Hand-over after the visit to a screening lab.

They run an assay cell with one robot arm, and a technician feeds it microplates by hand all day. They want a motorised storage tower that hands the arm one plate at a time and takes plates back. Other sites want the same; plan on 150 a year.

- **Stock:** four plate types kept apart, any one on call, at least 35 of each. Plates have the SLAS footprint, 127.76 x 85.48 mm ±0.25, are 14.35 mm high and have flanges 2.41 to 7.62 mm high. A full stack of one type weighs up to 6 kg.
- **Handover:** plate ready within 10 s of the call, whichever type came before. The arm comes in from one side and wants either the long or the short edge towards it. It needs 75 mm free above the plate and forgives 1 mm of position error.
- **Place:** 450 x 450 mm of table, doors shut, 1,150 mm high, 50 kg at most. The table may be drilled. Someone leaning on the top with 150 N must not tip it.
- **People:** single plates are added by hand, and a whole stack is exchanged without tools. No door should need more than 20 N.
- **Safety:** if power fails or someone opens the guard, no stack may fall and the moving stock must stop. IEC 61010-1 applies.
- **Surroundings:** 15 to 35 °C, wiped daily with 70% ethanol, occasional spills from plates.
- **Connections:** 24 V DC, 75 W at most, 5.5 x 2.1 mm plug; commands over RS-232.
- **Cost:** 4,500 euros to build, and no more than 10,000 euros of tooling altogether.

We have our usual machine shop, sheet-metal corner and assembly bench. Within an hour's drive there are foundries, moulders, extruders, gear cutters, spring makers, printing bureaus, grinders, coaters and board assemblers.

# The design

**Four stacks over one opening**

Thirty-five plates at 14.35 mm make a stack 502 mm high. One stack of 140 would be 2 m tall, so I need four magazines beside each other and one place where plates come out. Four in a row, about 100 mm deep each, shuttling over one outlet would sweep seven places, or 700 mm. The table gives 450 mm. They have to go round.

If each magazine faces outward like the arms of a cross, their back corners touch when the plate centres are 121 mm from the axis. Turned like a pinwheel, the centres come in to 88 mm, at (72, -50) from the axis. The magazines' inertia grows with the square of that radius, so the cross would raise the rotor's by well over half. Pinwheel it is.

The transfer position lies under one bay. A turning plate sweeps a 77 mm radius, which leaves 11 mm to the rotor axis, so no central column fits. I put the column to the left, as an 8 mm aluminium wall with a rolled steel back. With four 14 mm stainless posts it carries a 23 mm overhang and a 10 mm deck. The arm enters from the right, through 340 mm between two posts.

Plates of steel would be simple, but base and deck alone would gain about 13 kg. The estimate in aluminium is 45 kg, so steel breaks the 50 kg limit.

A loaded magazine weighs 85 N: 26 N of its own and 59 N of plates. The worst tilt comes from two neighbours loaded and the other two taken off: 85 N x 0.088 m x 1.41 = 10.5 N m. Two 25 x 37 x 7 ball bearings sit 26 mm apart in a hub under the deck and see about 400 N each from it, which is light work against a static rating of about 2.6 kN.

The full rotor has about 0.40 kg m². A quarter turn in 1.5 s needs 2.8 rad/s², so 1.1 N m. A 0.42 N m stepper on the spindle can't give that. I cut 180 teeth of module 2 into the carrier's rim and drive them with a 17-tooth pinion, a ratio of 10.6, and the motor needs 0.1 N m. A power-off brake of 0.5 N m becomes 5.3 N m at the rotor and stops it from 2.1 rad/s in about 0.16 s once it has gripped. Both gears have teeth thinned by 0.12 mm; the play is 0.24 mm at the rim and 0.12 mm at a magazine's middle.

**Letting go of one plate**

The stack rests by its lowest flange on two flat blades in the magazine's foot. Weight acts across their travel, so it can't push them open, and each is pushed shut by a spring of 1.1 N. Because the latches belong to the magazine, a full one can be carried away.

Something must open them. Solenoids on every magazine would need wires across a turning joint. I prefer one fixed 20 N solenoid under the deck. Its plunger lifts a bronze tappet in whichever bay stands over it, by 4.4 mm, and the tappet's 32 degree cone wedges both blades 2.6 mm outward. Even a plate pushed against the shaft wall is then cleared by 0.7 mm. The shaft is 128.4 mm long, as close as the nest, and the lips stand 62.3 mm from its middle. The shortest plate, pushed to one end, still lies 127.51 - 64.2 - 62.3 = 1.0 mm on the far lip. With 0.4 mm more room the lips would have to stand back 0.2 mm too, and the 0.6 mm left could go on a rounded flange edge of 0.5 mm and 0.1 mm of machining error. The cone is steep enough to slide back under the springs unless friction exceeds tan 32° = 0.62.

To dispense, the lift takes the stack's weight, the blades open, the lift sinks until the lowest plate's underside is 12.5 mm below the tops of the blades, the blades close between two flanges, and the lowest plate goes down alone. With the tallest flange the gap is 14.35 - 7.62 = 6.7 mm, so a 3 mm blade has 3.7 mm to spare. Returning a plate runs the other way.

**Lift and nest**

The stroke is 175 mm. At 15 turns a second a common 2 mm lead gives 30 mm/s, and up and down take over 11 s. A four-start Tr12 x 8 screw gives 120 mm/s. The bought linear stepper has 80 N there, enough for one plate, and 250 N at 40 mm/s under the 59 N stack. This screw runs back without power. The blades then close and the stack lands on them, but a plate on the lift keeps sinking, so the motor needs a power-off brake that lets the screw through; its power comes on top of the 60 W.

Two 8 mm rods in bronze bushes stop the platform turning. With 0.03 mm of play in 20 mm of bush, the platform can sway about 0.3 mm at the top. Sloped mouths in the overhang, the carrier and the magazine's foot gather the plate.

Around the lift, a turntable on a 100 x 116 mm bearing carries the nest, 128.4 x 86.2 mm with sloped corners. At home the platform lies 1.5 mm below the plate, so a third stepper can turn it to any side through 72 to 17 teeth. A gutter in the module's lid leads spills down outside the case.

**Making 150 a year within 10,000 euros of tools**

The magazine body is the one piece worth a die: 600 lengths of 535 mm are 321 m of 6063 profile a year, with 3 mm walls and the guide ribs included. Moulds for the plastic pieces would eat the rest of the budget. So the motor hood is printed in PA12, and foot covers and pinion cap are milled from acetal.

Base, wall, deck and magazine soles are cut from plate and drilled, with seats milled where needed. Overhang, carrier, lid, shoes, turntable and platform are milled. Hub, spindle and tappets are turned. Case, skirt, column back and magazine doors are cut, then bent or rolled; the sharp bends of column back and doors share one inside radius of 1.5 mm. Doors and soles are ferritic 430 stainless, so that magnets hold them. The guard is routed polycarbonate, because ethanol crazes acrylic. Motors, bearings, solenoid, sensors, hinges and the coded safety switch are bought.

The lift-and-turn module is built on its own lid and goes onto the base after the two right-hand posts. Then come wall, board and overhang, the deck with hub and motor, the column back, the carrier, three magazines and the guard. The last magazine enters through the guard's doorway. Finally the module is shifted true under the hatch; its base holes are 7 mm for M5 screws.

**Against the note**

- **Stock:** met. 39 plates a magazine, 156 in all; the 39th stands 0.7 mm out of the open top.
- **Plate sizes and 6 kg stacks:** the sizes fit, as the largest plate is 128.01 x 85.73 mm and the tightest opening, the nest, 128.4 x 86.2 mm; holding is to be tested. The lips reach 1.6 mm under a centred plate, and 1.0 mm at one end under the shortest plate pushed to the other. Less 0.6 mm for a rounded edge and machining, 0.4 mm still lies flat. A stack that slips off drops, so the test takes full stacks of the shortest plates, through starts and stops of the rotor.
- **10 s:** half a turn 2.3 s, with the same ramps and no more than 2.1 rad/s; lift cycle 3.6 s, nest turn under 1 s. That makes about 7 s before the ramps of lift and nest and the opening of the shutter. To be tested.
- **Either edge forward:** met, the nest turns fully.
- **75 mm above the plate:** met, 86 mm under the hub with its screw and 104 mm elsewhere.
- **1 mm position:** the smallest plate can shift 0.49 mm one way and 0.45 mm the other, 0.66 mm diagonally, and gear play adds 0.26 mm at its corner. That makes 0.92 mm before any motor error, so it is to be tested.
- **Size:** met, 406 x 406 x 1,038 mm over screw heads and door tab; the shutter must fit into the 44 mm left each way.
- **50 kg:** 45 kg by estimate, but without the lift's brake, the shutter and its panes; to be weighed with them.
- **150 N at the top:** free-standing it tips at 441 N x 0.176 m / 1.035 m = 75 N. Met only when the four M6 bolts are in: two of them then share at most 150 N x 1.035 m / 0.341 m = 455 N, and each can bear several kN. Sway to be tested.
- **Exchange without tools:** met, a magazine must rise 28 mm over its foot cover and has 63 mm up to the roof, but a full magazine needs about 114 N to leave its magnets.
- **Single plates by hand:** met, the open magazine leaves 129.2 mm between its ribs for a plate of 128.01 mm at most.
- **20 N doors:** guard about 16 N, to be tested. The magazine door's tab covers a smaller magnet; about 4.5 N at the grip is an estimate, also to be tested.
- **Power loss, open guard:** the brake stops the rotor and the blades hold the stacks, but the lift sinks, so not yet met; to be tested with full stacks.
- **IEC 61010-1:** missed so far, with its tests still to come. The guard switch has one channel, and the transfer bay stays open to the arm, where the fast lift stalls only at 80 N. The switch and its cut-off need two channels, so that one fault can't leave the rotor turning behind an open door. A shutter on the arm's side, closed whenever a drive runs, and panes on the other open sides must keep hands out, at added cost; a light barrier on this table would stand too close for a rotor that takes at least 0.16 s to stop. The second channel, the shutter with its panes and the lift's brake are still missing from the model below, and all three hold up its release.
- **15 to 35 °C, ethanol, spills:** materials chosen for them; to be tested.
- **Connections:** sockets for the plug and RS-232 are on the board; 60 W by estimate, with the rotor and the lift moving in turn; the lift's brake and the shutter must share the 15 W left.
- **4,500 euros and tooling:** not costed; a priced parts list and the die's price are needed before release. One die, open-loop steppers, a single solenoid and stock plate serve it.

design.py (build123d, millimetres) builds the pieces and their assembly, and ends with product, the parts list, where each made piece names the folder of its shop programs. Its other words: bodies: what moves as one, the first standing still; joins: how the copies of a body hold; joints: a tree, each at 0 in the pose drawn; stops: copies that meet at the end of a range; couples: gears, screws, belts and cables; followers: pushed along until they touch; springs: their two ends; order: each copy with the way it comes from, and how far; show: about six seconds of the product at work; carries: the load of its use; yearly: how many are made in a year; spec: the ratings, loads, sizes and flows of such a product; harnesses: wires and cables with their ends, holds and runs, cut to length. Part 1 of 3:

FILE: design.py
"""Rotating four-magazine microplate stacker with a lift-and-turn module."""
from math import acos, cos, degrees, pi, radians, sin, tan

from build123d import *


# Screws
PITCH = {3: 0.5, 4: 0.7, 5: 0.8, 6: 1, 8: 1, 10: 1.5}  # M8 is the sensors' fine thread
CLEAR = {3: 3.4, 4: 4.5, 5: 5.5, 6: 6.6, 8: 9}
SINK = 2.24  # a countersunk head, in screw diameters
CAP_HEAD = {3: 5.5, 4: 7, 5: 8.5}
BUTTON_HEAD = {3: 5.7, 4: 7.6, 5: 9.5, 10: 17.5}
KEY = {3: 2, 4: 2.5, 5: 3, 6: 4, 10: 6}
# Screws in the rotor, the pinions, the lift and the turntable go in with threadlocker

# SBS plate, and the openings that it passes (x is its width)
PLATE_W, PLATE_L, PLATE_H, FLANGE_H, FLANGE_W = 85.48, 127.76, 14.35, 2.41, 2.1
SHAFT = (86.5, 128.4)  # for the SBS plate, in a magazine's shoe; its length keeps the shortest plate 1 mm on both lips
GUIDE = (86.9, 129.2)  # for the SBS plate, between a magazine's ribs and door
NEST = (86.2, 128.4)  # SBS nest
PORT = (87.4, 129.8)  # in the carrier
HATCH, HATCH_MOUTH, HATCH_R, HATCH_SLOPE = (89, 132), (91, 142), 7, 30  # in deck and overhang; the mouth centres a rising plate
STATION = (72, -50)  # the transfer position

# Frame
FOOT_D, FOOT_H = 16, 3
BASE_W, BASE_L, BASE_T = 370, 380, 8
POST_D, POST_X, POST_Y, EDGE, POST_THREAD = 14, 160, 177, 0.5, (6, 14)
WALL_T, WALL_X, WALL_L, WALL_H = 8, -31, 360, 344
SHEET, BEND_R = 1.5, 1.5
COLUMN_R, COLUMN_ARC, COLUMN_LIP, COLUMN_GAP, CLINCH_D = 184, 150, 17, 0.5, 4.2
OVERHANG_R, OVERHANG_T, OVERHANG_RIM = 185, 23, 14
GUARD_W, GUARD_L, DECK_T = 400, 386, 10
Z_BASE = FOOT_H + BASE_T
Z_OVERHANG = Z_BASE + WALL_H
Z_DECK = Z_OVERHANG + OVERHANG_T
Z_FLOOR = Z_DECK + DECK_T
POST_H = Z_DECK - Z_BASE
POSTS = [(x, y) for x in (-POST_X, POST_X) for y in (-POST_Y, POST_Y)]
FEET = [(i * (BASE_W / 2 - 9), j * (BASE_L / 2 - 9)) for i in (-1, 1) for j in (-1, 1)]
ANCHORS = [(x, y) for x, _ in FEET[::2] for y in (-160, 160)]  # for M6 bolts into the bench
WALL_STUDS = [(WALL_X, y) for y in (-160, -60, 60, 160)]
LIP_SCREWS = [(y, z) for y in (-167, 167) for z in (30, WALL_H / 2, WALL_H - 30)]
DUCT_W, DUCT_DEPTH, DUCT_Y, DUCT_R = 12, 16, 40, 25  # cable ways in the overhang
LEAD_D, LEAD_Y, LEAD_Z = 20, 20, 70  # cable hole between module and column
SERVICE_Z, SERVICE, SERVICE_H, SERVICE_ARC, SERVICE_END = 185, (58, 180), 200, 68, 8  # window over the board (degrees, height), and its cover
SERVICE_SCREWS = [(180 + a, SERVICE_Z + z) for a in (-32, 32) for z in (-75, 75)]
VENT, VENTS = (4, 40), [(180 + a, SERVICE_Z + z) for a in range(-20, 21, 5) for z in (-55, 55)]

# Rotor and its drive
MODULE, BACKLASH, PINION_Z, CARRIER_Z, RING_Z = 2, 0.12, 17, 180, 72
PINION_FACE, PINION_H, PINION_HUB, PINION_GAP, SET_Z, PINION_BORE = 7, 13, 14, 0.5, 10, 5
SET_ANGLE = 8 * 360 / PINION_Z  # the set screw looks away from the carrier
DRIVE_ANGLE, DRIVE_R = 135, MODULE * (CARRIER_Z + PINION_Z) / 2
MOTOR_S, MOTOR_L, MOTOR_PITCH, MOTOR_PILOT, MOTOR_SHAFT = 42.3, 40, 31, 22, 5  # NEMA 17
MOTOR_FRONT, MOTOR_REAR, MOTOR_WIRE, MOTOR_LEADS = 8, 9, 1.2, (0, -MOTOR_S / 2 - 12, 5.4 - MOTOR_L)
BRAKE_L = 26
HOOD_W, HOOD_H, HOOD_WALL, HOOD_EAR = 52, MOTOR_L + BRAKE_L + 6, 2, 32
HUB_D, HUB_H, HUB_BORE, HUB_CIRCLE, HUB_RECESS, HUB_PILOT, HUB_PLAY = 50, 42, 33, 43.5, 14.5, 2, 0.04
BEARING_D, BEARING_OD, BEARING_B = 25, 37, 7
BEARING_RELIEF = 0.5  # the lower bearing is pressed in by both rings up to the spacer, and stays so far off the hub's shoulder
JOURNAL, HOUSING = BEARING_D - 0.01, BEARING_OD - 0.02  # g6 and N7: the load turns with the inner rings, which the spindle screw clamps
COLLAR_D, SPIGOT_D, SPIGOT_H, SPINDLE_CIRCLE, SPINDLE_THREAD = 28.5, 8, 6, 19, (10, 16)
RUN_GAP, CARRIER_T = 1.5, 12
Z_CARRIER = Z_FLOOR + RUN_GAP
Z_SEAT = Z_CARRIER + CARRIER_T
SPACER_L, SPACER_BORE = HUB_H - HUB_PILOT - HUB_RECESS - BEARING_B + BEARING_RELIEF, BEARING_D + 0.1
BEARING_SPAN = SPACER_L + 2 * BEARING_B
SPINDLE_L = BEARING_SPAN - 0.5
SENSOR_D, SENSOR_L, INDEX_AT = 8, 40, (-150, -20)
FLAG_D, FLAG_T, FLAG_ANGLES = 4, 2, (0, 90, 180, 270, -8)  # a magnet confirms each station; the fifth marks the first

# Latches in the foot of a magazine, about its middle; tappets, plunger and blade stems are greased
SOLE_T, SOLE_PORT, SOLE_SCREWS = 3, (87.8, 130.2), [(x, k * y) for x, y in ((-44.7, 67.7), (47.8, 42)) for k in (-1, 1)]
BLADE_T, BLADE_PLAY, LIP_Y, BLADE_BACK, BLADE_TIP, BLADE_STROKE = 3, 0.06, 62.3, 68.2, -32, 2.8
RAMP_H, RAMP_ANGLE, RAMP_END = 2.4, 35, 44  # a plate that rises off centre pushes the blade aside
STEM_IN, STEM_OUT, KNEE_IN, KNEE_OUT, SLANT, TAB_Y, TAB_W, TAPPET_X = 55, 62, 50.5, 53, 3 / 4, 1.5, 8, 69
POCKET_DEPTH, POCKET_BAND, SHAFT_LEAD = BLADE_T + 0.4, 1.5, 1  # the pocket takes the thickest sheet with its coat
Z_BLADE = Z_SEAT + SOLE_T
SPRING_D, SPRING_WIRE, SPRING_L, SPRING_FREE, SPRING_COILS = 2.9, 0.25, 20, 32, 20
TAPPET_D, TAPPET_SHANK, TAPPET_NECK, TAPPET_OUT, TAPPET_H, TAPPET_TIP, TAPPET_CONE = 9, 5, 9, 0.5, 16.5, 1.5, 32
# The blades meet their stops while still on the cone, so they always push it back; its shank is then still 4.8 deep in the carrier
TAPPET_LIFT = (TAB_Y + BLADE_STROKE - TAPPET_TIP / 2) / tan(radians(TAPPET_CONE)) + TAPPET_OUT + CARRIER_T + SOLE_T - TAPPET_H
SOLENOID_D, SOLENOID_H, SOLENOID_STROKE, SOLENOID_PITCH, SOLENOID_PIN, SOLENOID_THREAD = 34, 18, 5.5, 20, 4, 8.5
SOLENOID_ROOM, SOLENOID_SEAT, SEAL_CORD, SEAL_GROOVE = SOLENOID_D + 2, 3, 1.5, (7.6, 1.3)  # the ring is squeezed between deck and solenoid, and only wipes the plunger
SOLENOID_AT = (STATION[0] + TAPPET_X, STATION[1])
Z_SOLENOID = Z_DECK + SOLENOID_SEAT
COVER_R, COVER_X, COVER_YS, COVER_CUT, COVER_H = 176, 123.5, (8, 116), 18, 26.5
COVER_SCREWS, COVER_GRIP = [(150, 35), (142, 75)], 3.6

# Magazine, about its middle, with the door toward +x
MAG_BACK, MAG_SIDE, MAG_FRONT, MAG_WALL, MAG_H, SHOE_H, SILL_X = -49, 72, 47, 3, 535, 30, 50.3
NOSE_X, NOSE_Y, NOSE_H = 77, 40, 8.5  # the low front of the shoe, over the latch springs
WELL, SHAFT_RELIEF, FUNNEL, FUNNEL_R, FUNNEL_H = (53.3, 56), 4, (91.5, 132.4), 4, 2.5  # room for fingers and for a plate's corners, and its way in
RIB_W, RIB_X, BACK_RIB_Y, RIB_LEAD = 6, (-28, 24), 55, (1.5, 4)
RIB_Y = (GUIDE[1] / 2 + MAG_SIDE) / 2
SHOE_SCREWS, SHOE_BORE = [(x, y) for x in RIB_X for y in (-RIB_Y, RIB_Y)], 12
SEAT_PINS, SEAT_PIN, SEAT_PIN_OUT, SEAT_PIN_NOSE = [(68, -41), (68, 41)], (5, 20), 10, (2, 4.5)
SEAT_MAGNETS, SEAT_MAGNET, SIGHT, SIGHT_D = [(-34, -70), (-34, 70)], (8, 3), (68, 20), 7  # a sensor sees each sole through the carrier
DOOR_PIN, PIN_GRIP = (3, 20), 0.02  # holes for dowel pins are reamed so much under size
DOOR_T, DOOR_H, DOOR_EDGE, DOOR_GRIP, DOOR_SWING, CURL_R, WASHER_T = 1.2, 478, -31, 18, 110, 1.65, 0.5
PIVOT = (GUIDE[0] / 2 + DOOR_T + CURL_R, 68.5)
KNUCKLE_H, KNUCKLE_X, KNUCKLE_STEP, KNUCKLE_PITCH = 20, 35, 43, 10
Z_KNUCKLE = WASHER_T + DOOR_H + 0.5  # above the shoe
DOOR_MAGNET, DOOR_CATCH, DOOR_TAB, DOOR_LEAD = (5, 2), (-34, SHOE_H - 7), (16, 15), (0.8, 2.2)

# Guard
PANE, PANE_H, JAMB, GUARD_THREAD, BLOCK = 5, 642, 15, (4, 8.1), 25
Z_ROOF = Z_FLOOR + PANE_H
GX, GY = GUARD_W / 2, GUARD_L / 2
BLOCK_X, BLOCK_YS = GX - PANE - BLOCK / 2, (JAMB + BLOCK / 2 - GY, GY - PANE - BLOCK / 2)
BLOCK_ZS = (BLOCK / 2, PANE_H - BLOCK / 2)
BLOCKS = [(x, y) for x in (-BLOCK_X, BLOCK_X) for y in BLOCK_YS]
JAMBS = [(x, JAMB / 2 - GY) for x in (JAMB / 2 - GX, GX - JAMB / 2)]
SLOT_L, SLOT_W, SLOT_Z = 160, 5, 490
HINGE_H, HINGE_T, HINGE_ZS, HINGE_PITCH, HINGE_SWING, HINGE_GRIP = 30, 9, (21, PANE_H - 21), 14, 110, 4
HINGE_AT = (GX - JAMB - 0.5, -GY - HINGE_T / 2)
LEAF_FIXED, LEAF_FREE = (15.5, 9.5), (27, 15)  # width, and its screws from the pin
GATE_LEFT, GATE_TOP, APRON_H, APRON_XS = JAMB + 4 - GX, PANE_H - 1.5, 144, (-131, -36)
KEEPER, KEEPER_Z, KEEPER_PITCH, KEEPER_SCREW_Y = (25, 20, 30), 227, 18, 10.5 - GY
STRIKE_L, STRIKE_TAB, STRIKE_R, STRIKE_SCREW_X, GUARD_MAGNET = 34, 20, 4, -153, (8, 3)
WIDE_WASHER = {3: (9, 0.8, 3.2), 4: (12, 1, 4.3), 5: (15, 1, 5.3)}  # ISO 7093; on the panes they spread the screws' load
SWITCH, SWITCH_X, SWITCH_Y, SWITCH_PITCH, SWITCH_THREAD = (14, 60, 20), -160, -146, 40, (4, 12)
TARGET, TARGET_PITCH, TARGET_THREAD = (22, 9, 14), 12, (3, 8)
CLIP_ZS, CLIP_Y, CLIP_OFF = (597, 576, 341, 194, 56), -168, 3.5
CORD_D, CORD_HOLE = 3.2, (-185, -140)

# Lift-and-turn module, about the transfer position
CASE_R, CASE_END, CASE_CORNER, SKIRT_R, SKIRT_H = 88, 120, 15.5, 92, 53
CASE_SEAM, PANEL, SKIRT_SEAM = 97, (132, 149), 1.5  # a panel shuts the case's back; the skirt's screws draw it round the lid
PILLAR, PILLAR_H, LID_T, RECESS, RECESS_RS = 15, 193, 10, 2, (52.5, 76)
GUTTER, GUTTER_ARC, DRAIN_W, NOTCH_D = 3, 290, 12, 16  # spills run off the lid and down the outside of the case
Z_LID = Z_BASE + PILLAR_H
Z_TOP = Z_LID + LID_T
CASE_H = PILLAR_H - 0.5
PILLARS = [(x, y) for y in (-40, CASE_END - SHEET - PILLAR / 2) for x in (-56, 56)]
CASE_SCREW_ZS, SKIRT_SCREW_X = (25, 130), 30
SHIFT_HOLE, SHIFT_BORE = 7, (17.5, 4.4)  # the module is shifted true under the hatch, then screwed tight
LIFT_S, LIFT_L, LIFT_PITCH, LIFT_PILOT, NUT_D, NUT_L = 56.4, 56, 47.14, 38.1, 20, 24  # NEMA 23
SCREW_D, SCREW_LEAD, SCREW_STARTS, SCREW_L, STROKE = 12, 8, 4, 220, 175
ROD_D, ROD_PLAY, ROD_Y, ROD_THREAD, BUSH_OD, BUSH_L = 8, 0.03, 38, (5, 12), 12, 20
RACE_D, RACE_OD, RACE_B, BOSS_H, BOSS_LIP, BOSS_SPIGOT = 100, 116, 8, 14.5, 105, 6
BRIM, BOSS_COLLAR, UPSTAND = (118, 1.1), (20, 1.5), (114, 1)  # they keep spills out of the lift and the table bearing
RING_H, RING_LIP, RING_CIRCLE, NIP = 9.3, 111, 128, 0.2  # the bearing's rings stand out by NIP, so that the screws clamp them
TURN_Y = MODULE * (RING_Z + PINION_Z) / 2
EYES = [(-20, -ROD_Y), (20, -ROD_Y)]  # lift home and plate sensors
TURN_EYE = (-RING_CIRCLE / 2, 0)
TABLE_D, TABLE_T, NEST_Z, TABLE_H, LEAD_IN, RELIEF_D, CORNER_R, CORNER_ANGLES = 160, 4, 14.5, 20, 2, 8, 65, (40, 72)
PLATFORM, PLATFORM_T, PAD, PAD_H, PLATFORM_BORE = (85, 110), 5, (74.5, 109.5), 0.8, 3
Z_TABLE = Z_TOP + RACE_B
Z_BOSS = Z_TOP + BOSS_H
Z_PLATFORM = Z_BOSS + BOSS_COLLAR[1]
Z_BUSH = Z_BOSS - BUSH_L
ROD_L = Z_PLATFORM - Z_BUSH + STROKE
CAP, CAP_Y, CAP_ROOM, CAP_SCREW_X = (136, 34, 24), 100, (46, 16), 38

# Control board in the column
BOARD, BOARD_T, BOARD_R, BOARD_X, STANDOFF = (116, 110), 1.6, 12, -118, 8
BOARD_HOLES = [(x, y) for x in (-50, 50) for y in (-47, 47)]
SOCKETS = [(-17, 38, 20), (24, 14, 14)]  # serial and supply: y, width and height of the opening
DSUB_LUGS = [(9.12 - BOARD[0] / 2, SOCKETS[0][0] + y) for y in (-12.5, 12.5)]  # D-sub 9
SOCKET_Z, ROCKER, ROCKER_Z = 16.5, (19.2, 12.9), 70
TIE_MOUNTS = [(y, z) for y in (DUCT_Y, 70, -70) for z in (280, 130)]

UP, DOWN = Rot(0, 0, 0), Rot(180, 0, 0)
EAST, WEST, NORTH, SOUTH = Rot(0, 90, 0), Rot(0, -90, 0), Rot(-90, 0, 0), Rot(90, 0, 0)
ON_FLOOR = (Align.CENTER, Align.CENTER, Align.MIN)
HANGING = (Align.CENTER, Align.CENTER, Align.MAX)
QUARTERS = [Rot(0, 0, a) for a in (0, 90, 180, 270)]


def polar(r, angle):
    return r * cos(radians(angle)), r * sin(radians(angle))


def circle_of(d, count, start=0):
    return [polar(d / 2, start + 360 * k / count) for k in range(count)]


def square_of(pitch, x=0, y=0):
    return [(x + i * pitch / 2, y + j * pitch / 2) for i in (-1, 1) for j in (-1, 1)]


def moved(place, points):
    return [tuple((place * Pos(*p)).position)[:2] for p in points]


def seats(points, z, way=UP):
    """Places on a level face; way is the side that the screws come from."""
    return [Pos(x, y, z) * way for x, y in points]


DRIVE = Rot(0, 0, DRIVE_ANGLE) * Pos(DRIVE_R, 0) * Rot(0, 0, 180)  # its +x looks at the rotor's axis
DRIVE_SCREWS = moved(DRIVE, square_of(MOTOR_PITCH))
HOOD_SCREWS = [(-8, -HOOD_EAR), (-8, HOOD_EAR)]
DECK_SCREWS = circle_of(2 * OVERHANG_R - OVERHANG_RIM, 6, 45)
HUB_SCREWS = circle_of(HUB_CIRCLE, 6)
SOLENOID_SCREWS = [(0, -SOLENOID_PITCH / 2), (0, SOLENOID_PITCH / 2)]
RODS = [(0, -ROD_Y), (0, ROD_Y)]
RING_SCREWS = circle_of(RING_CIRCLE, 4, 10)
CAP_SCREWS = [(-CAP_SCREW_X, CAP_Y), (CAP_SCREW_X, CAP_Y)]
PILLAR_TOPS = [Pos(x, y, LID_T - GUTTER * (y < 0)) for x, y in PILLARS]
SKIRT_SCREWS = [Pos(x, CASE_END + SKIRT_R - CASE_R) * NORTH for x in (-SKIRT_SCREW_X, SKIRT_SCREW_X)] + [Pos(SKIRT_R, 10) * EAST]
CASE_SCREWS = [Pos(x, CASE_END, z) * NORTH for x, _ in PILLARS[2:] for z in CASE_SCREW_ZS]
HINGE_SCREW_ZS = [z + k * HINGE_PITCH / 2 for z in HINGE_ZS for k in (-1, 1)]
KEEPER_ZS = (-KEEPER_PITCH / 2, KEEPER_PITCH / 2)
TARGET_Z = PANE_H - SWITCH[2] / 2 - 2
TARGET_XS = (-TARGET_PITCH / 2, TARGET_PITCH / 2)
SWITCH_HOLES = [(0, -SWITCH_PITCH / 2), (0, SWITCH_PITCH / 2)]
SWITCH_SCREWS = moved(Pos(SWITCH_X, SWITCH_Y), SWITCH_HOLES)
DECK_EYES = [INDEX_AT] + moved(QUARTERS[2] * Pos(*STATION), [SIGHT])
FLAGS = [Rot(0, 0, a) * Pos(*INDEX_AT) for a in FLAG_ANGLES]
DOOR_STOP = moved(Pos(*STATION) * Pos(*PIVOT) * Rot(0, 0, DOOR_SWING), [(DOOR_PIN[0] / 2 - CURL_R, -25)])  # a door that stands here keeps the guard from shutting
SHAFT_CORNERS = [(i * (SHAFT[0] / 2 - 1.3), j * (SHAFT[1] / 2 - 1.3)) for i in (-1, 1) for j in (-1, 1)]


def drill(d, places, depth=None):
    with Locations(*places):
        Hole(d / 2, depth)


def tap(m, places, depth):
    """Blind thread; the core hole goes three pitches deeper."""
    with Locations(*places):
        CounterBoreHole((m - PITCH[m]) / 2, m / 2, depth, depth + 3 * PITCH[m])


def countersink(m, places, depth=None):
    with Locations(*places):
        CounterSinkHole(CLEAR[m] / 2, SINK * m / 2, depth, 90)


def counterbore(m, places, depth, d):
    with Locations(*places):
        CounterBoreHole(CLEAR[m] / 2, d / 2, depth)


def on_column(r, places):
    """Places round the column, as (direction, level), that look outward."""
    return [Rot(0, 0, angle) * Pos(r, 0, z) * EAST for angle, z in places]


def lead_in(place, mouth, r, depth, angle=45):
    """A funnel that narrows from its mouth into the face."""
    with BuildSketch(mode=Mode.PRIVATE) as rim:
        RectangleRounded(*mouth, r)
    extrude(rim.sketch.moved(place * DOWN), depth, taper=angle, mode=Mode.SUBTRACT)


def outline(corners):
    """A polygon whose corners are (x, y) or (x, y, radius)."""
    with BuildSketch(mode=Mode.PRIVATE) as shape:
        Polygon(*[c[:2] for c in corners], align=None)
        for x, y, r in (c for c in corners if len(c) == 3):
            fillet(shape.vertices().sort_by_distance((x, y, 0))[0], r)
    return shape.sketch


def strip(t, start, heading, steps):
    """Section of a bent sheet along its middle: flats, and bends as (degrees to the left, inner radius)."""
    with BuildSketch(mode=Mode.PRIVATE) as section:
        with BuildLine():
            point, way = Vector(start), Vector(polar(1, heading))
            for step in steps:
                edge = JernArc(point, way, step[1] + t / 2, step[0]) if isinstance(step, tuple) else Line(point, point + way * step)
                point, way = edge @ 1, edge % 1
        trace(line_width=t)
    return section.sketch


def gear(teeth):
    """Involute spur gear of 20 degrees, a tooth on +x."""
    pitch, alpha = MODULE * teeth / 2, radians(20)
    base, root, tip = pitch * cos(alpha), pitch - 1.25 * MODULE, pitch + MODULE

    def flank(r):
        roll = acos(min(base / r, 1))
        return degrees((pi * MODULE / 2 - BACKLASH) / (2 * pitch) + tan(alpha) - alpha - tan(roll) + roll)

    low, step = root + 0.3 * MODULE, 360 / teeth
    radii = (low, (low + tip) / 2, tip)
    with BuildSketch(mode=Mode.PRIVATE) as wheel:
        with BuildLine():
            edges = []
            for a in (k * step for k in range(teeth)):
                edges += [Edge.make_three_point_arc(*[polar(r, a + side * flank(r)) for r in radii]) for side in (-1, 1)]
                edges += [Edge.make_line(polar(tip, a - flank(tip)), polar(tip, a + flank(tip))),
                          Edge.make_three_point_arc(polar(low, a + flank(low)), polar(root, a + step / 2), polar(low, a + step - flank(low)))]
            add(edges)
        make_face()
    return wheel.sketch


def case_strip(r, seam):
    """A band round the module, with its seam in the middle of the flat end."""
    corner, end = CASE_CORNER + r - CASE_R, CASE_END + r - CASE_R
    half = [r - corner - seam / 2, (90, corner - SHEET), end - corner]
    return SHEET, (-seam / 2, end - SHEET / 2), 180, half + [(180, r - SHEET)] + half[::-1]


def column_strip():
    bend, r = 180 - COLUMN_ARC / 2, COLUMN_R - SHEET - BEND_R
    face = WALL_X - WALL_T / 2
    flat = (face - SHEET - BEND_R - r * cos(radians(bend))) / sin(radians(bend))
    y = r * sin(radians(bend)) - flat * cos(radians(bend))
    half = [COLUMN_LIP, (bend, BEND_R), flat]
    return SHEET, (face - SHEET / 2, y - COLUMN_LIP), 90, half + [(COLUMN_ARC, COLUMN_R - SHEET)] + half[::-1]


def service_strip():
    start = moved(Rot(0, 0, 180 - SERVICE_ARC / 2), [(COLUMN_R + SHEET / 2, -SERVICE_END)])[0]
    return SHEET, start, 270 - SERVICE_ARC / 2, [SERVICE_END, (SERVICE_ARC, COLUMN_R), SERVICE_END]


def door_strip():
    r, offset = BEND_R + DOOR_T / 2, SILL_X - GUIDE[0] / 2
    slope = (offset - 2 * r * (1 - cos(pi / 4))) / sin(pi / 4)
    leaf = PIVOT[1] - DOOR_EDGE - DOOR_GRIP - (2 * r + slope) * sin(pi / 4)
    return DOOR_T, (SILL_X + DOOR_T / 2, DOOR_EDGE), 90, [DOOR_GRIP, (45, BEND_R), slope, (-45, BEND_R), leaf, (-270, CURL_R)]


def strike_strip():
    return SHEET, (GATE_LEFT + STRIKE_L, SHEET / 2), 180, [STRIKE_L, (90, BEND_R), STRIKE_TAB]


def column_windows():
    """Direction, level, width and height of each opening in the column's back."""
    sockets = [(180 - degrees(y / COLUMN_R), SOCKET_Z, w, h) for y, w, h in SOCKETS]
    return sockets + [(180, ROCKER_Z, *ROCKER), (DRIVE_ANGLE, WALL_H, HOOD_W - 2 * HOOD_WALL, 2 * (HOOD_H - HOOD_WALL - OVERHANG_T))]


def blade_outline():
    end = TAPPET_X + 5
    return outline([(STEM_IN, TAB_Y, 2), (end, TAB_Y, 2), (end, TAB_Y + TAB_W, 2), (STEM_OUT, TAB_Y + TAB_W, 1), (STEM_OUT, KNEE_OUT, 2),
                    (STEM_OUT - SLANT * (BLADE_BACK - KNEE_OUT), BLADE_BACK, 2), (BLADE_TIP, BLADE_BACK, 2), (BLADE_TIP, LIP_Y),
                    (STEM_IN - SLANT * (LIP_Y - KNEE_IN), LIP_Y, 1), (STEM_IN, KNEE_IN, 2)])


def blade_pocket():
    """Room for one blade and its spring, whose seat is kept flat by a cross slot."""
    r, left, right, back = 1.55, STEM_IN - BLADE_PLAY, STEM_OUT + BLADE_PLAY, BLADE_BACK + BLADE_STROKE
    x, w, mouth, seat = TAPPET_X, SPRING_D / 2 + 0.3, TAB_Y + TAB_W + BLADE_STROKE + 1, TAB_Y + TAB_W + SPRING_L
    return outline([(left, TAB_Y, r), (x + 6, TAB_Y, r), (x + 6, mouth, r), (x + w, mouth), (x + w, seat - 3.2), (x + 4, seat - 3.2, r), (x + 4, seat, r),
                    (x - 4, seat, r), (x - 4, seat - 3.2, r), (x - w, seat - 3.2), (x - w, mouth), (right, mouth), (right, KNEE_OUT + BLADE_STROKE + 0.5, r),
                    (right - SLANT * (BLADE_BACK - KNEE_OUT - 0.5), back, r), (BLADE_TIP - 1, back, r), (BLADE_TIP - 1, LIP_Y - 0.5, r),
                    (left - SLANT * (LIP_Y - KNEE_IN), LIP_Y - 0.5), (left, KNEE_IN - 0.5)])


def latch_room():
    """What is milled out of a shoe's underside: two blade pockets, the cone's room and a band round the shaft."""
    pocket = blade_pocket()
    with BuildSketch(mode=Mode.PRIVATE) as room:
        add(pocket)
        mirror(about=Plane.XZ)
        RectangleRounded(SHAFT[0] + 2 * POCKET_BAND, SHAFT[1] + 2 * POCKET_BAND, 3)
        with Locations((TAPPET_X, 0)):
            Circle(TAPPET_D / 2)
    return room.sketch


def foot_plan():
    """The outline of a magazine's shoe and sole, with the well for the fingers."""
    half = [(MAG_BACK, MAG_SIDE, 0.8), (NOSE_X - SLANT * (MAG_SIDE - NOSE_Y), MAG_SIDE, 3), (NOSE_X, NOSE_Y, 3)]
    with BuildSketch(mode=Mode.PRIVATE) as foot:
        add(outline([(x, -y, r) for x, y, r in half] + half[::-1]))
        RectangleRounded(*WELL, 3.2, align=(Align.MIN, Align.CENTER), mode=Mode.SUBTRACT)
    return foot.sketch


# ---- Frame

def make_base():
    with BuildPart() as base:
        with BuildSketch():
            RectangleRounded(BASE_W, BASE_L, 5)
        extrude(amount=BASE_T)
        countersink(6, seats(POSTS, 0, DOWN))
        countersink(4, seats(WALL_STUDS, 0, DOWN))
        with Locations(*seats(moved(Pos(*STATION), PILLARS), 0, DOWN)):
            CounterBoreHole(SHIFT_HOLE / 2, SHIFT_BORE[0] / 2, SHIFT_BORE[1])
        drill(SCREW_D + 4, seats([STATION], BASE_T))  # for the lift screw's end
        drill(CLEAR[6], seats(ANCHORS, BASE_T))
        drill(3, seats(moved(Pos(BOARD_X, 0), BOARD_HOLES), BASE_T))
    return base.part


def make_post():
    with BuildPart() as post:
        Cylinder(POST_D / 2, POST_H, align=ON_FLOOR)
        chamfer(post.edges().filter_by(GeomType.CIRCLE), EDGE)
        tap(POST_THREAD[0], [DOWN, Pos(0, 0, POST_H)], POST_THREAD[1])
    return post.part


def make_column_wall():
    with BuildPart() as wall:
        Box(WALL_T, WALL_L, WALL_H, align=ON_FLOOR)
        studs = [(0, y) for _, y in WALL_STUDS]
        tap(4, seats(studs, 0, DOWN) + seats(studs, WALL_H), 11)
        countersink(3, [Pos(WALL_T / 2, y, z) * EAST for y, z in LIP_SCREWS])
        with Locations(Pos(-WALL_T / 2, LEAD_Y, LEAD_Z) * WEST):  # the edge that the cables bend over is broken
            CounterSinkHole(LEAD_D / 2, LEAD_D / 2 + 2, None, 90)
    return wall.part


def make_column_back():
    with BuildPart() as back:
        extrude(strip(*column_strip()).moved(Pos(0, 0, COLUMN_GAP)), WALL_H - 2 * COLUMN_GAP, dir=(0, 0, 1))
        for angle, z, w, h in column_windows():
            with Locations(Rot(0, 0, angle) * Pos(COLUMN_R, 0, z)):
                Box(10, w, h, mode=Mode.SUBTRACT)
        with BuildSketch(Plane.XY.offset(SERVICE_Z)):
            Polygon((0, 0), *[polar(2 * COLUMN_R, 180 + k * SERVICE[0] / 2) for k in (-1, 1)], align=None)
        extrude(amount=SERVICE[1] / 2, both=True, mode=Mode.SUBTRACT)
        drill(CLINCH_D, [Pos(WALL_X - WALL_T / 2, y, z) * EAST for y, z in LIP_SCREWS] + on_column(COLUMN_R, SERVICE_SCREWS), 2 * SHEET)
    return back.part


def make_service_cover():
    with BuildPart() as cover:
        extrude(strip(*service_strip()).moved(Pos(0, 0, SERVICE_Z)), SERVICE_H / 2, both=True)
        with Locations(*on_column(COLUMN_R, VENTS)):
            Box(*VENT[::-1], 10, mode=Mode.SUBTRACT)
        drill(4, on_column(COLUMN_R + SHEET, SERVICE_SCREWS), 2 * SHEET)
    return cover.part


def cable_ways():
    with BuildSketch(mode=Mode.PRIVATE) as ways:
        with BuildLine():
            FilletPolyline(SOLENOID_AT, (SOLENOID_AT[0], DUCT_Y), (WALL_X - 20, DUCT_Y), radius=DUCT_R)
            Line(Vector(CORD_HOLE) * 0.85, Vector(CORD_HOLE) * 0.68)
        trace(line_width=DUCT_W)
    return ways.sketch


def make_overhang():
    with BuildPart() as overhang:
        Cylinder(OVERHANG_R, OVERHANG_T, align=ON_FLOOR)
        with BuildSketch() as window:  # over the column, with a gap for the rotor's motor
            Circle(OVERHANG_R - OVERHANG_RIM)
            with Locations((WALL_X - 11, 0)):
                Rectangle(2 * OVERHANG_R, 2 * OVERHANG_R, align=(Align.MIN, Align.CENTER), mode=Mode.SUBTRACT)
            fillet(window.vertices().group_by(Axis.X)[-1], 10)
            with Locations(DRIVE):
                Rectangle(80, HOOD_W - 2 * HOOD_WALL)
            with Locations(STATION):
                RectangleRounded(*HATCH, 6.5)
            Circle(HUB_D / 2 + 0.5)
        extrude(amount=OVERHANG_T, mode=Mode.SUBTRACT)
        extrude(cable_ways().moved(Pos(0, 0, OVERHANG_T)), DUCT_DEPTH, dir=(0, 0, -1), mode=Mode.SUBTRACT)
        lead_in(Pos(*STATION) * DOWN, HATCH_MOUTH, HATCH_R, 10, HATCH_SLOPE)
        drill(SOLENOID_ROOM, seats([SOLENOID_AT], OVERHANG_T))  # open below: it drains, and the solenoid comes out this way
        counterbore(4, seats(WALL_STUDS, OVERHANG_T), 7, 8)
        tap(5, seats(DECK_SCREWS, OVERHANG_T), 12)
    return overhang.part


def make_deck():
    with BuildPart() as deck:
        with BuildSketch():
            notch = GX - JAMB
            add(outline([(-GX, -GY), (-notch, -GY), (-notch, PANE + 2 - GY, 3), (notch, PANE + 2 - GY, 3), (notch, -GY), (GX, -GY), (GX, GY), (-GX, GY)]))
            with Locations(STATION):
                RectangleRounded(*HATCH, 6.5, mode=Mode.SUBTRACT)
            Circle(HUB_BORE / 2, mode=Mode.SUBTRACT)
        extrude(amount=DECK_T)
        solenoid = moved(Pos(*SOLENOID_AT), SOLENOID_SCREWS)
        for m, points in ((6, POSTS), (5, DECK_SCREWS), (3, HUB_SCREWS + DRIVE_SCREWS + solenoid)):
            countersink(m, seats(points, DECK_T))
        countersink(6, seats([CORD_HOLE], 0, DOWN))
        for d, points in ((CLEAR[4], BLOCKS + JAMBS), (4, moved(DRIVE, HOOD_SCREWS)), (SENSOR_D, DECK_EYES), (SOLENOID_PIN + 0.3, [SOLENOID_AT]),
                          (MOTOR_PILOT + 0.1, moved(DRIVE, [(0, 0)]))):
            drill(d, seats(points, DECK_T))
        for d, at, depth in ((HUB_D, (0, 0), HUB_PILOT), (SOLENOID_ROOM, SOLENOID_AT, SOLENOID_SEAT), (SEAL_GROOVE[0], SOLENOID_AT, SOLENOID_SEAT + SEAL_GROOVE[1])):
            drill(d, seats([at], 0, DOWN), depth)
    return deck.part


def make_motor_hood():
    with BuildPart() as hood:
        Box(HOOD_W, HOOD_W, HOOD_H, align=HANGING)
        fillet(hood.edges().filter_by(Axis.Z), 5)
        with BuildSketch():
            with Locations((HOOD_SCREWS[0][0], 0)):
                SlotOverall(2 * HOOD_EAR + 12, 12, rotation=90)
        extrude(amount=-4)
        with BuildSketch():
            RectangleRounded(HOOD_W - 2 * HOOD_WALL, HOOD_W - 2 * HOOD_WALL, 5 - HOOD_WALL)
        extrude(amount=HOOD_WALL - HOOD_H, mode=Mode.SUBTRACT)
        with Locations((-HOOD_W / 2, 0, -HOOD_H / 2)), GridLocations(1, 7, 1, 5):  # vents
            Box(3 * HOOD_WALL, 3, HOOD_H - 16, mode=Mode.SUBTRACT)
        drill(2 * OVERHANG_R + 0.6, [Pos(DRIVE_R, 0)], HOOD_H)
        drill(CLEAR[4], seats(HOOD_SCREWS, 0))
    return hood.part


# ---- Rotor

def make_hub():
    with BuildPart() as hub:
        Cylinder((HUB_D - HUB_PLAY) / 2, HUB_H, align=HANGING)
        drill(HUB_BORE, [UP])
        drill(HOUSING, [UP], HUB_PILOT + BEARING_B)
        drill(HOUSING, [Pos(0, 0, -HUB_H) * DOWN], HUB_RECESS)
        ends = hub.edges().filter_by(GeomType.CIRCLE).group_by(Axis.Z)
        chamfer(ends[0] + ends[-1], EDGE)
        tap(3, seats(HUB_SCREWS, 0), 10)
    return hub.part


def make_bearing_spacer():
    return make_round(COLLAR_D, SPACER_L, SPACER_BORE)


def make_spindle():
    with BuildPart() as spindle:
        collar = Z_CARRIER - Z_DECK
        Cylinder(JOURNAL / 2, SPINDLE_L, align=HANGING)
        Cylinder(COLLAR_D / 2, collar, align=ON_FLOOR)
        Cylinder(SPIGOT_D / 2 - 0.02, collar + SPIGOT_H, align=ON_FLOOR)
        ends = spindle.edges().filter_by(GeomType.CIRCLE).sort_by(Axis.Z)
        chamfer([ends[0], ends[-1]], EDGE)
        tap(5, seats(circle_of(SPINDLE_CIRCLE, 4), collar), 11)
        tap(SPINDLE_THREAD[0], [Pos(0, 0, -SPINDLE_L) * DOWN], SPINDLE_THREAD[1])
    return spindle.part


def make_carrier_blank():
    with BuildPart() as carrier:
        Cylinder(MODULE * (CARRIER_Z + 2) / 2, CARRIER_T, align=ON_FLOOR)
        bays = [turn * Pos(*STATION) for turn in QUARTERS]
        with BuildSketch(), Locations(*bays):
            RectangleRounded(*PORT, 3.5)
        extrude(amount=CARRIER_T, mode=Mode.SUBTRACT)
        chamfer([e for w in carrier.faces().sort_by(Axis.Z)[0].inner_wires() for e in w.edges()], 1)  # lead-in for the rising plate
        with Locations(*[bay * Pos(TAPPET_X, 0, CARRIER_T) for bay in bays]):
            CounterBoreHole(TAPPET_SHANK / 2, TAPPET_D / 2 + 0.2, CARRIER_T - TAPPET_NECK)
        for d, points, depth in ((SEAT_PIN[0] - PIN_GRIP, SEAT_PINS, None), (SIGHT_D, [SIGHT], None), (SEAT_MAGNET[0] + 0.1, SEAT_MAGNETS, SEAT_MAGNET[1])):
            drill(d, [bay * s for bay in bays for s in seats(points, CARRIER_T)], depth)
        drill(4, [turn * s for turn in QUARTERS for s in seats(COVER_SCREWS, CARRIER_T)])
        counterbore(5, seats(circle_of(SPINDLE_CIRCLE, 4), CARRIER_T), 5, 9)
        drill(SPIGOT_D, [UP])
        drill(FLAG_D + 0.1, [flag * DOWN for flag in FLAGS], FLAG_T)
    return carrier.part


def make_carrier():
    with BuildPart() as carrier:
        add(make_carrier_blank())
        extrude(gear(CARRIER_Z).moved(Pos(0, 0, -1)), CARRIER_T + 2, dir=(0, 0, 1), mode=Mode.INTERSECT)
    return carrier.part


def make_pinion():
    with BuildPart() as pinion:
        extrude(gear(PINION_Z), PINION_FACE, dir=(0, 0, 1))
        Cylinder(PINION_HUB / 2, PINION_H, align=ON_FLOOR)
        drill(PINION_BORE, [UP])
        drill(3, [Pos(PINION_HUB / 2, 0, SET_Z) * EAST], PINION_HUB / 2)
    return pinion.part


def tappet_profile():
    shank, head, tip, neck = TAPPET_SHANK / 2 - 0.04, TAPPET_D / 2, TAPPET_TIP / 2, TAPPET_NECK + TAPPET_OUT
    return [(shank, 0), (shank, neck), (head, neck), (head, TAPPET_H - (head - tip) / tan(radians(TAPPET_CONE))), (tip, TAPPET_H)]


def make_tappet():  # its cone wedges two blades apart
    with BuildPart() as tappet:
        with BuildSketch(Plane.XZ):
            Polygon((0, 0), *tappet_profile(), (0, TAPPET_H), align=None)
        revolve(axis=Axis.Z)
    return tappet.part


def make_foot_cover():
    near, far = COVER_YS
    with BuildPart() as cover:
        with BuildSketch() as plan:
            Polygon((COVER_X + SLANT * COVER_CUT, near), (COVER_R, near), (COVER_R, far), (COVER_X, far), (COVER_X, near + COVER_CUT), align=None)
            Circle(COVER_R, mode=Mode.INTERSECT)
            fillet(plan.vertices(), 3)
        extrude(amount=COVER_H)
        counterbore(4, seats(COVER_SCREWS, COVER_H), COVER_H - COVER_GRIP, 8)
        drill(DOOR_PIN[0] - 0.05, seats(DOOR_STOP, COVER_H), DOOR_PIN[1] / 2)
    return cover.part


# ---- Magazine

def magazine_section():
    back, side, hinge_end = MAG_BACK + MAG_WALL, MAG_SIDE - MAG_WALL, KNUCKLE_STEP - 0.2
    with BuildSketch(mode=Mode.PRIVATE) as section:
        Polygon((MAG_FRONT, -MAG_SIDE), (MAG_FRONT, -side), (back, -side), (back, side), (hinge_end, side), (hinge_end, MAG_SIDE),
                (MAG_BACK, MAG_SIDE), (MAG_BACK, -MAG_SIDE), align=None)
        with Locations(*SHOE_SCREWS):
            Rectangle(RIB_W, MAG_SIDE - GUIDE[1] / 2)
        with Locations((MAG_BACK, -BACK_RIB_Y), (MAG_BACK, BACK_RIB_Y)):
            Rectangle(-MAG_BACK - GUIDE[0] / 2, RIB_W, align=(Align.MIN, Align.CENTER))
        fillet(section.vertices(), 0.8)
    return section.sketch


def knuckle_screws(z):
    return [Pos(KNUCKLE_X, MAG_SIDE, z + KNUCKLE_H / 2 + k * KNUCKLE_PITCH / 2) * NORTH for k in (-1, 1)]


def make_magazine_body():
    with BuildPart() as body:
        extrude(magazine_section(), MAG_H, dir=(0, 0, 1))
        with BuildSketch(Plane.YZ):  # lead-ins on the side ribs, for a rising stack
            y, (out, up) = GUIDE[1] / 2, RIB_LEAD
            Polygon((-y - out, 0), (y + out, 0), (y - out, 2 * up), (out - y, 2 * up), align=None)
        extrude(amount=RIB_W - RIB_X[0], both=True, mode=Mode.SUBTRACT)
        with BuildSketch(Plane.XZ):  # and on the back ribs
            x = -GUIDE[0] / 2
            Polygon((x - out, 0), (x + out, 0), (x + out, 2 * up), align=None)
        extrude(amount=BACK_RIB_Y + RIB_W, both=True, mode=Mode.SUBTRACT)
        tap(3, seats(SHOE_SCREWS, 0, DOWN), 9)
        countersink(3, knuckle_screws(Z_KNUCKLE), 2 * MAG_WALL)
    return body.part


def make_magazine_shoe():
    with BuildPart() as shoe:
        with BuildSketch(Plane.XY.offset(SOLE_T)):
            add(foot_plan())
            Rectangle(*SHAFT, mode=Mode.SUBTRACT)
            with Locations(*SHAFT_CORNERS):
                Circle(SHAFT_RELIEF / 2, mode=Mode.SUBTRACT)
        extrude(amount=SHOE_H - SOLE_T, dir=(0, 0, 1))
        with Locations((SILL_X, 0, NOSE_H)):
            Box(NOSE_X, 3 * MAG_SIDE, SHOE_H, align=(Align.MIN, Align.CENTER, Align.MIN), mode=Mode.SUBTRACT)
        lead_in(Pos(0, 0, SHOE_H), FUNNEL, FUNNEL_R, FUNNEL_H)
        extrude(latch_room().moved(Pos(0, 0, SOLE_T)), POCKET_DEPTH, dir=(0, 0, 1), mode=Mode.SUBTRACT)
        lead_in(Pos(0, 0, SOLE_T + POCKET_DEPTH) * DOWN, [side + 2 * SHAFT_LEAD for side in SHAFT], 1 + SHAFT_LEAD, SHAFT_LEAD)
        counterbore(3, seats(SHOE_SCREWS, SOLE_T, DOWN), SHOE_BORE - SOLE_T, 5.8)
        tap(3, seats(SOLE_SCREWS, SOLE_T, DOWN), 6)
        drill(SEAT_PIN[0] + 0.1, seats(SEAT_PINS + [(TAPPET_X, 0)], NOSE_H))
        drill(DOOR_PIN[0] - PIN_GRIP, seats([PIVOT], SHOE_H))
        drill(DOOR_MAGNET[0] + 0.1, [Pos(SILL_X, *DOOR_CATCH) * EAST], DOOR_MAGNET[1])
    return shoe.part


def make_magazine_sole():  # it shuts the blades in, and the carrier's magnets hold it down
    with BuildPart() as sole:
        with BuildSketch():
            add(foot_plan())
            RectangleRounded(*SOLE_PORT, 3.5, mode=Mode.SUBTRACT)
        extrude(amount=SOLE_T, dir=(0, 0, 1))
        countersink(3, seats(SOLE_SCREWS, 0, DOWN))
        with Locations(*seats(SEAT_PINS, 0, DOWN)):
            CounterSinkHole(SEAT_PIN[0] / 2 + 0.2, SEAT_PIN[0] / 2 + 2, None, 90)
        drill(TAPPET_D + 0.5, [Pos(TAPPET_X, 0)])
    return sole.part


def make_latch_blade():
    with BuildPart() as blade:
        extrude(blade_outline(), BLADE_T, dir=(0, 0, 1))
        with BuildSketch(Plane.YZ.offset(RAMP_END)):
            Polygon((LIP_Y, 0), (LIP_Y + RAMP_H * tan(radians(RAMP_ANGLE)), 0), (LIP_Y, RAMP_H), align=None)
        extrude(amount=BLADE_TIP - RAMP_END, mode=Mode.SUBTRACT)
    return blade.part


def make_outer_latch_blade():
    return make_latch_blade().mirror(Plane.XZ)


def make_latch_spring():
    return make_round(SPRING_D, SPRING_L, SPRING_D - 2 * SPRING_WIRE)


def make_magazine_door():
    with BuildPart() as door:
        extrude(strip(*door_strip()), DOOR_H, dir=(0, 0, 1))
        with Locations((SILL_X, DOOR_EDGE, 0)):  # tab for the magnet
            Box(DOOR_T, *DOOR_TAB, align=(Align.MIN, Align.CENTER, Align.MAX))
        with BuildSketch(Plane.XZ):  # lead-in for a rising stack
            x, (out, up) = GUIDE[0] / 2, DOOR_LEAD
            Polygon((x - out, 0), (x + out, 0), (x - out, 2 * up), align=None)
        extrude(amount=MAG_SIDE, both=True, mode=Mode.SUBTRACT)
    return door.part


def make_door_knuckle():
    inner, wall, front = GUIDE[1] / 2 + 0.4, MAG_SIDE - MAG_WALL, PIVOT[0] + 3.5
    with BuildPart() as knuckle:
        plan = outline([(KNUCKLE_X - 6, inner), (front, inner, 2), (front, MAG_SIDE, 2), (KNUCKLE_STEP, MAG_SIDE), (KNUCKLE_STEP, wall), (KNUCKLE_X - 6, wall)])
        extrude(plan, KNUCKLE_H, dir=(0, 0, 1))
        drill(DOOR_PIN[0] - PIN_GRIP, seats([PIVOT], KNUCKLE_H))
        drill(3, knuckle_screws(0))
    return knuckle.part


# ---- Guard; the panes are drawn flat, with y upward

def pane(shape, d, holes):
    with BuildPart() as sheet:
        extrude(shape, PANE, dir=(0, 0, 1))
        drill(d, seats(holes, PANE))
    return sheet.part


def make_end_pane():
    with BuildSketch() as shape:
        Polygon((JAMB - GY, 0), (GY, 0), (GY, PANE_H), (JAMB - GY, PANE_H), align=None)
        with Locations((0, SLOT_Z)):
            SlotOverall(SLOT_L, SLOT_W, mode=Mode.SUBTRACT)
    return pane(shape.sketch, 5, [(y, z) for y in BLOCK_YS for z in BLOCK_ZS])


def make_side_pane():
    with BuildSketch() as shape:
        Rectangle(GUARD_W - 2 * PANE, PANE_H, align=(Align.CENTER, Align.MIN))
    return pane(shape.sketch, 5, [(x, z) for x in (-BLOCK_X, BLOCK_X) for z in BLOCK_ZS])


def make_roof():
    with BuildSketch() as shape:
        Rectangle(GUARD_W, GUARD_L)
    return pane(shape.sketch, CLEAR[4], BLOCKS + JAMBS + SWITCH_SCREWS)


def make_guard_door():
    right = HINGE_AT[0] - 0.5
    shape = outline([(GATE_LEFT, -DECK_T), (APRON_XS[0], -DECK_T, 10), (APRON_XS[1], -APRON_H, 10), (right, -APRON_H, 3), (right, GATE_TOP), (GATE_LEFT, GATE_TOP)])
    holes = [(HINGE_AT[0] - LEAF_FREE[1], z) for z in HINGE_SCREW_ZS] + [(STRIKE_SCREW_X, KEEPER_Z + z) for z in KEEPER_ZS]
    return pane(shape, CLEAR[3], holes + [(SWITCH_X + x, TARGET_Z) for x in TARGET_XS])


def bar(side, length, m, depth):
    """Square bar with a thread in each end."""
    with BuildPart() as stick:
        Box(side, side, length, align=ON_FLOOR)
        tap(m, [DOWN, Pos(0, 0, length)], depth)
    return stick.part


def make_hinge_jamb():
    with BuildPart() as jamb:
        add(bar(JAMB, PANE_H, *GUARD_THREAD))
        tap(3, [Pos(HINGE_AT[0] + LEAF_FIXED[1] - JAMBS[1][0], -JAMB / 2, z) * SOUTH for z in HINGE_SCREW_ZS], 11)
    return jamb.part


def make_catch_jamb():
    with BuildPart() as jamb:
        add(bar(JAMB, PANE_H, *GUARD_THREAD))
        drill(CLEAR[3], [Pos(0, KEEPER_SCREW_Y - JAMBS[0][1], KEEPER_Z + z) * WEST for z in KEEPER_ZS])
    return jamb.part


def make_corner_block():
    with BuildPart() as block:
        Box(BLOCK, BLOCK, BLOCK)
        fillet(block.edges().filter_by(Axis.Z), 2)
        tap(GUARD_THREAD[0], [way * Pos(0, 0, BLOCK / 2) for way in (UP, EAST, NORTH)], GUARD_THREAD[1])
    return block.part


def make_keeper():
    with BuildPart() as keeper:
        Box(*KEEPER, align=(Align.MIN, Align.MIN, Align.CENTER))
        tap(3, [Pos(0, KEEPER_SCREW_Y + GY - PANE - SHEET, z) * WEST for z in KEEPER_ZS], 7)
        drill(GUARD_MAGNET[0] + 0.1, [Pos(KEEPER[0] / 2, 0, 0) * SOUTH], GUARD_MAGNET[1])
    return keeper.part


def make_strike():  # its end stands out as the door's finger tab
    with BuildPart() as strike:
        extrude(strip(*strike_strip()), KEEPER[2] / 2, both=True)
        fillet(strike.edges().group_by(SortBy.LENGTH)[0], STRIKE_R)
        drill(CLEAR[3], [Pos(STRIKE_SCREW_X, 0, z) * SOUTH for z in KEEPER_ZS], 2 * SHEET)
    return strike.part


# ---- Lift-and-turn module

def make_pillar():
    with BuildPart() as pillar:
        add(bar(PILLAR, PILLAR_H, 5, 15))
        tap(3, [Pos(0, PILLAR / 2, z) * NORTH for z in CASE_SCREW_ZS], 8)
    return pillar.part


def make_module_case():
    with BuildPart() as case:
        extrude(strip(*case_strip(CASE_R, CASE_SEAM)), CASE_H, dir=(0, 0, 1))
        drill(CLEAR[3], CASE_SCREWS, 2 * SHEET)
        drill(LEAD_D, [Pos(-CASE_R, LEAD_Y - STATION[1], LEAD_Z) * WEST], 2 * SHEET)
    return case.part


def make_module_panel():  # drawn flat, with y upward
    with BuildPart() as panel:
        with BuildSketch():
            RectangleRounded(*PANEL, 3, align=(Align.CENTER, Align.MIN))
        extrude(amount=SHEET)
        drill(4, [Pos(s.position.X, s.position.Z) for s in CASE_SCREWS])
    return panel.part


def make_lid_skirt():
    with BuildPart() as skirt:
        extrude(strip(*case_strip(SKIRT_R, SKIRT_SEAM)), SKIRT_H, dir=(0, 0, -1))
        drill(4, [Pos(0, 0, -LID_T / 2) * s for s in SKIRT_SCREWS], 2 * SHEET)
    return skirt.part


def lid_recess():  # room for the gears
    with BuildSketch(mode=Mode.PRIVATE) as recess:
        Circle(RECESS_RS[1])
        with Locations((0, TURN_Y)):
            RectangleRounded(MOTOR_S, MOTOR_S, 5.5)
        Circle(RECESS_RS[0], mode=Mode.SUBTRACT)
    return recess.sketch


def lid_gutter():  # it stops short of the motor's seat
    with BuildSketch(mode=Mode.PRIVATE) as gutter:
        with BuildLine(mode=Mode.PRIVATE):
            middle = CenterArc((0, 0), sum(RECESS_RS) / 2, 270 - GUTTER_ARC / 2, GUTTER_ARC)
        SlotArc(middle, RECESS_RS[1] - RECESS_RS[0])
        with Locations((0, -SKIRT_R + 5)):
            Rectangle(DRAIN_W, 4 * DRAIN_W)
    return gutter.sketch


def make_module_lid():
    r = SKIRT_R - SHEET
    end, corner = CASE_END + r - CASE_R, CASE_CORNER + r - CASE_R
    with BuildPart() as lid:
        with BuildSketch():
            add(outline([(-r, 0), (r, 0), (r, end, corner), (-r, end, corner)]))
            Circle(r)
            with Locations((0, -CASE_R - NOTCH_D / 2)):
                Circle(NOTCH_D / 2, mode=Mode.SUBTRACT)
        extrude(amount=LID_T)
        for shape, depth in ((lid_recess(), RECESS), (lid_gutter(), GUTTER)):
            extrude(shape.moved(Pos(0, 0, LID_T)), depth, dir=(0, 0, -1), mode=Mode.SUBTRACT)
        countersink(5, PILLAR_TOPS)
        countersink(3, seats(square_of(MOTOR_PITCH, 0, TURN_Y), LID_T - RECESS))
        for d, points in ((LIFT_PILOT + 0.1, [(0, 0)]), (CLEAR[5], square_of(LIFT_PITCH)), (BUSH_OD + 0.5, RODS), (CLEAR[8], EYES), (SENSOR_D, [TURN_EYE]),
                          (MOTOR_PILOT + 0.1, [(0, TURN_Y)]), (CLEAR[4], CAP_SCREWS)):
            drill(d, seats(points, LID_T))
        tap(3, [Pos(0, 0, LID_T / 2) * s * Pos(0, 0, -SHEET) for s in SKIRT_SCREWS], 8)
    return lid.part


def boss_profile():
    """Diameters and levels, from the spigot up to the collar."""
    steps = [(LIFT_PILOT, -BOSS_SPIGOT, NIP), (RACE_D, NIP, RACE_B), (BOSS_LIP, RACE_B, BOSS_H - BRIM[1]), (BRIM[0], BOSS_H - BRIM[1], BOSS_H),
             (BOSS_COLLAR[0], BOSS_H, BOSS_H + BOSS_COLLAR[1])]
    return [(d, z) for d, *levels in steps for z in levels]

def make_guide_boss():
    with BuildPart() as boss:
        with BuildSketch(Plane.XZ):
            Polygon((0, -BOSS_SPIGOT), *[(d / 2, z) for d, z in boss_profile()], (0, BOSS_H + BOSS_COLLAR[1]), align=None)
        revolve(axis=Axis.Z)
        countersink(5, seats(square_of(LIFT_PITCH), BOSS_H))
        for d, points in ((SCREW_D + 1, [(0, 0)]), (BUSH_OD, RODS), (SENSOR_D, EYES)):
            drill(d, seats(points, BOSS_H))
    return boss.part


def make_turn_gear():
    with BuildPart() as ring:
        extrude(gear(RING_Z), RING_H, dir=(0, 0, -1))
        with Locations(UP):
            CounterBoreHole(RING_LIP / 2, RACE_OD / 2, RACE_B - NIP)
        drill(3, seats(RING_SCREWS, 0))
        drill(FLAG_D + 0.1, seats([TURN_EYE], -RING_H, DOWN), FLAG_T)
    return ring.part


def make_turntable():
    with BuildPart() as table:
        Cylinder(TABLE_D / 2, TABLE_T, align=ON_FLOOR)
        Cylinder(UPSTAND[0] / 2, TABLE_T + UPSTAND[1], align=ON_FLOOR)
        with BuildSketch():  # four corner posts
            Polygon((0, 0), *[polar(TABLE_D, a) for a in CORNER_ANGLES], align=None)
            mirror(about=Plane.XZ)
            mirror(about=Plane.YZ)
            Circle(TABLE_D / 2, mode=Mode.INTERSECT)
            Circle(CORNER_R, mode=Mode.SUBTRACT)
        extrude(amount=TABLE_H, dir=(0, 0, 1))
        with BuildSketch(Plane.XY.offset(NEST_Z)):  # SBS nest with relieved corners
            Rectangle(*NEST)
            with GridLocations(*NEST, 2, 2):
                Circle(RELIEF_D / 2)
        extrude(amount=TABLE_H, mode=Mode.SUBTRACT)
        with BuildSketch(Plane.XY.offset(TABLE_H)):
            Rectangle(NEST[0] + 2 * LEAD_IN, NEST[1] + 2 * LEAD_IN)
        extrude(amount=-LEAD_IN, taper=45, mode=Mode.SUBTRACT)
        drill(RING_LIP, [UP])
        countersink(3, seats(RING_SCREWS, TABLE_T))
    return table.part
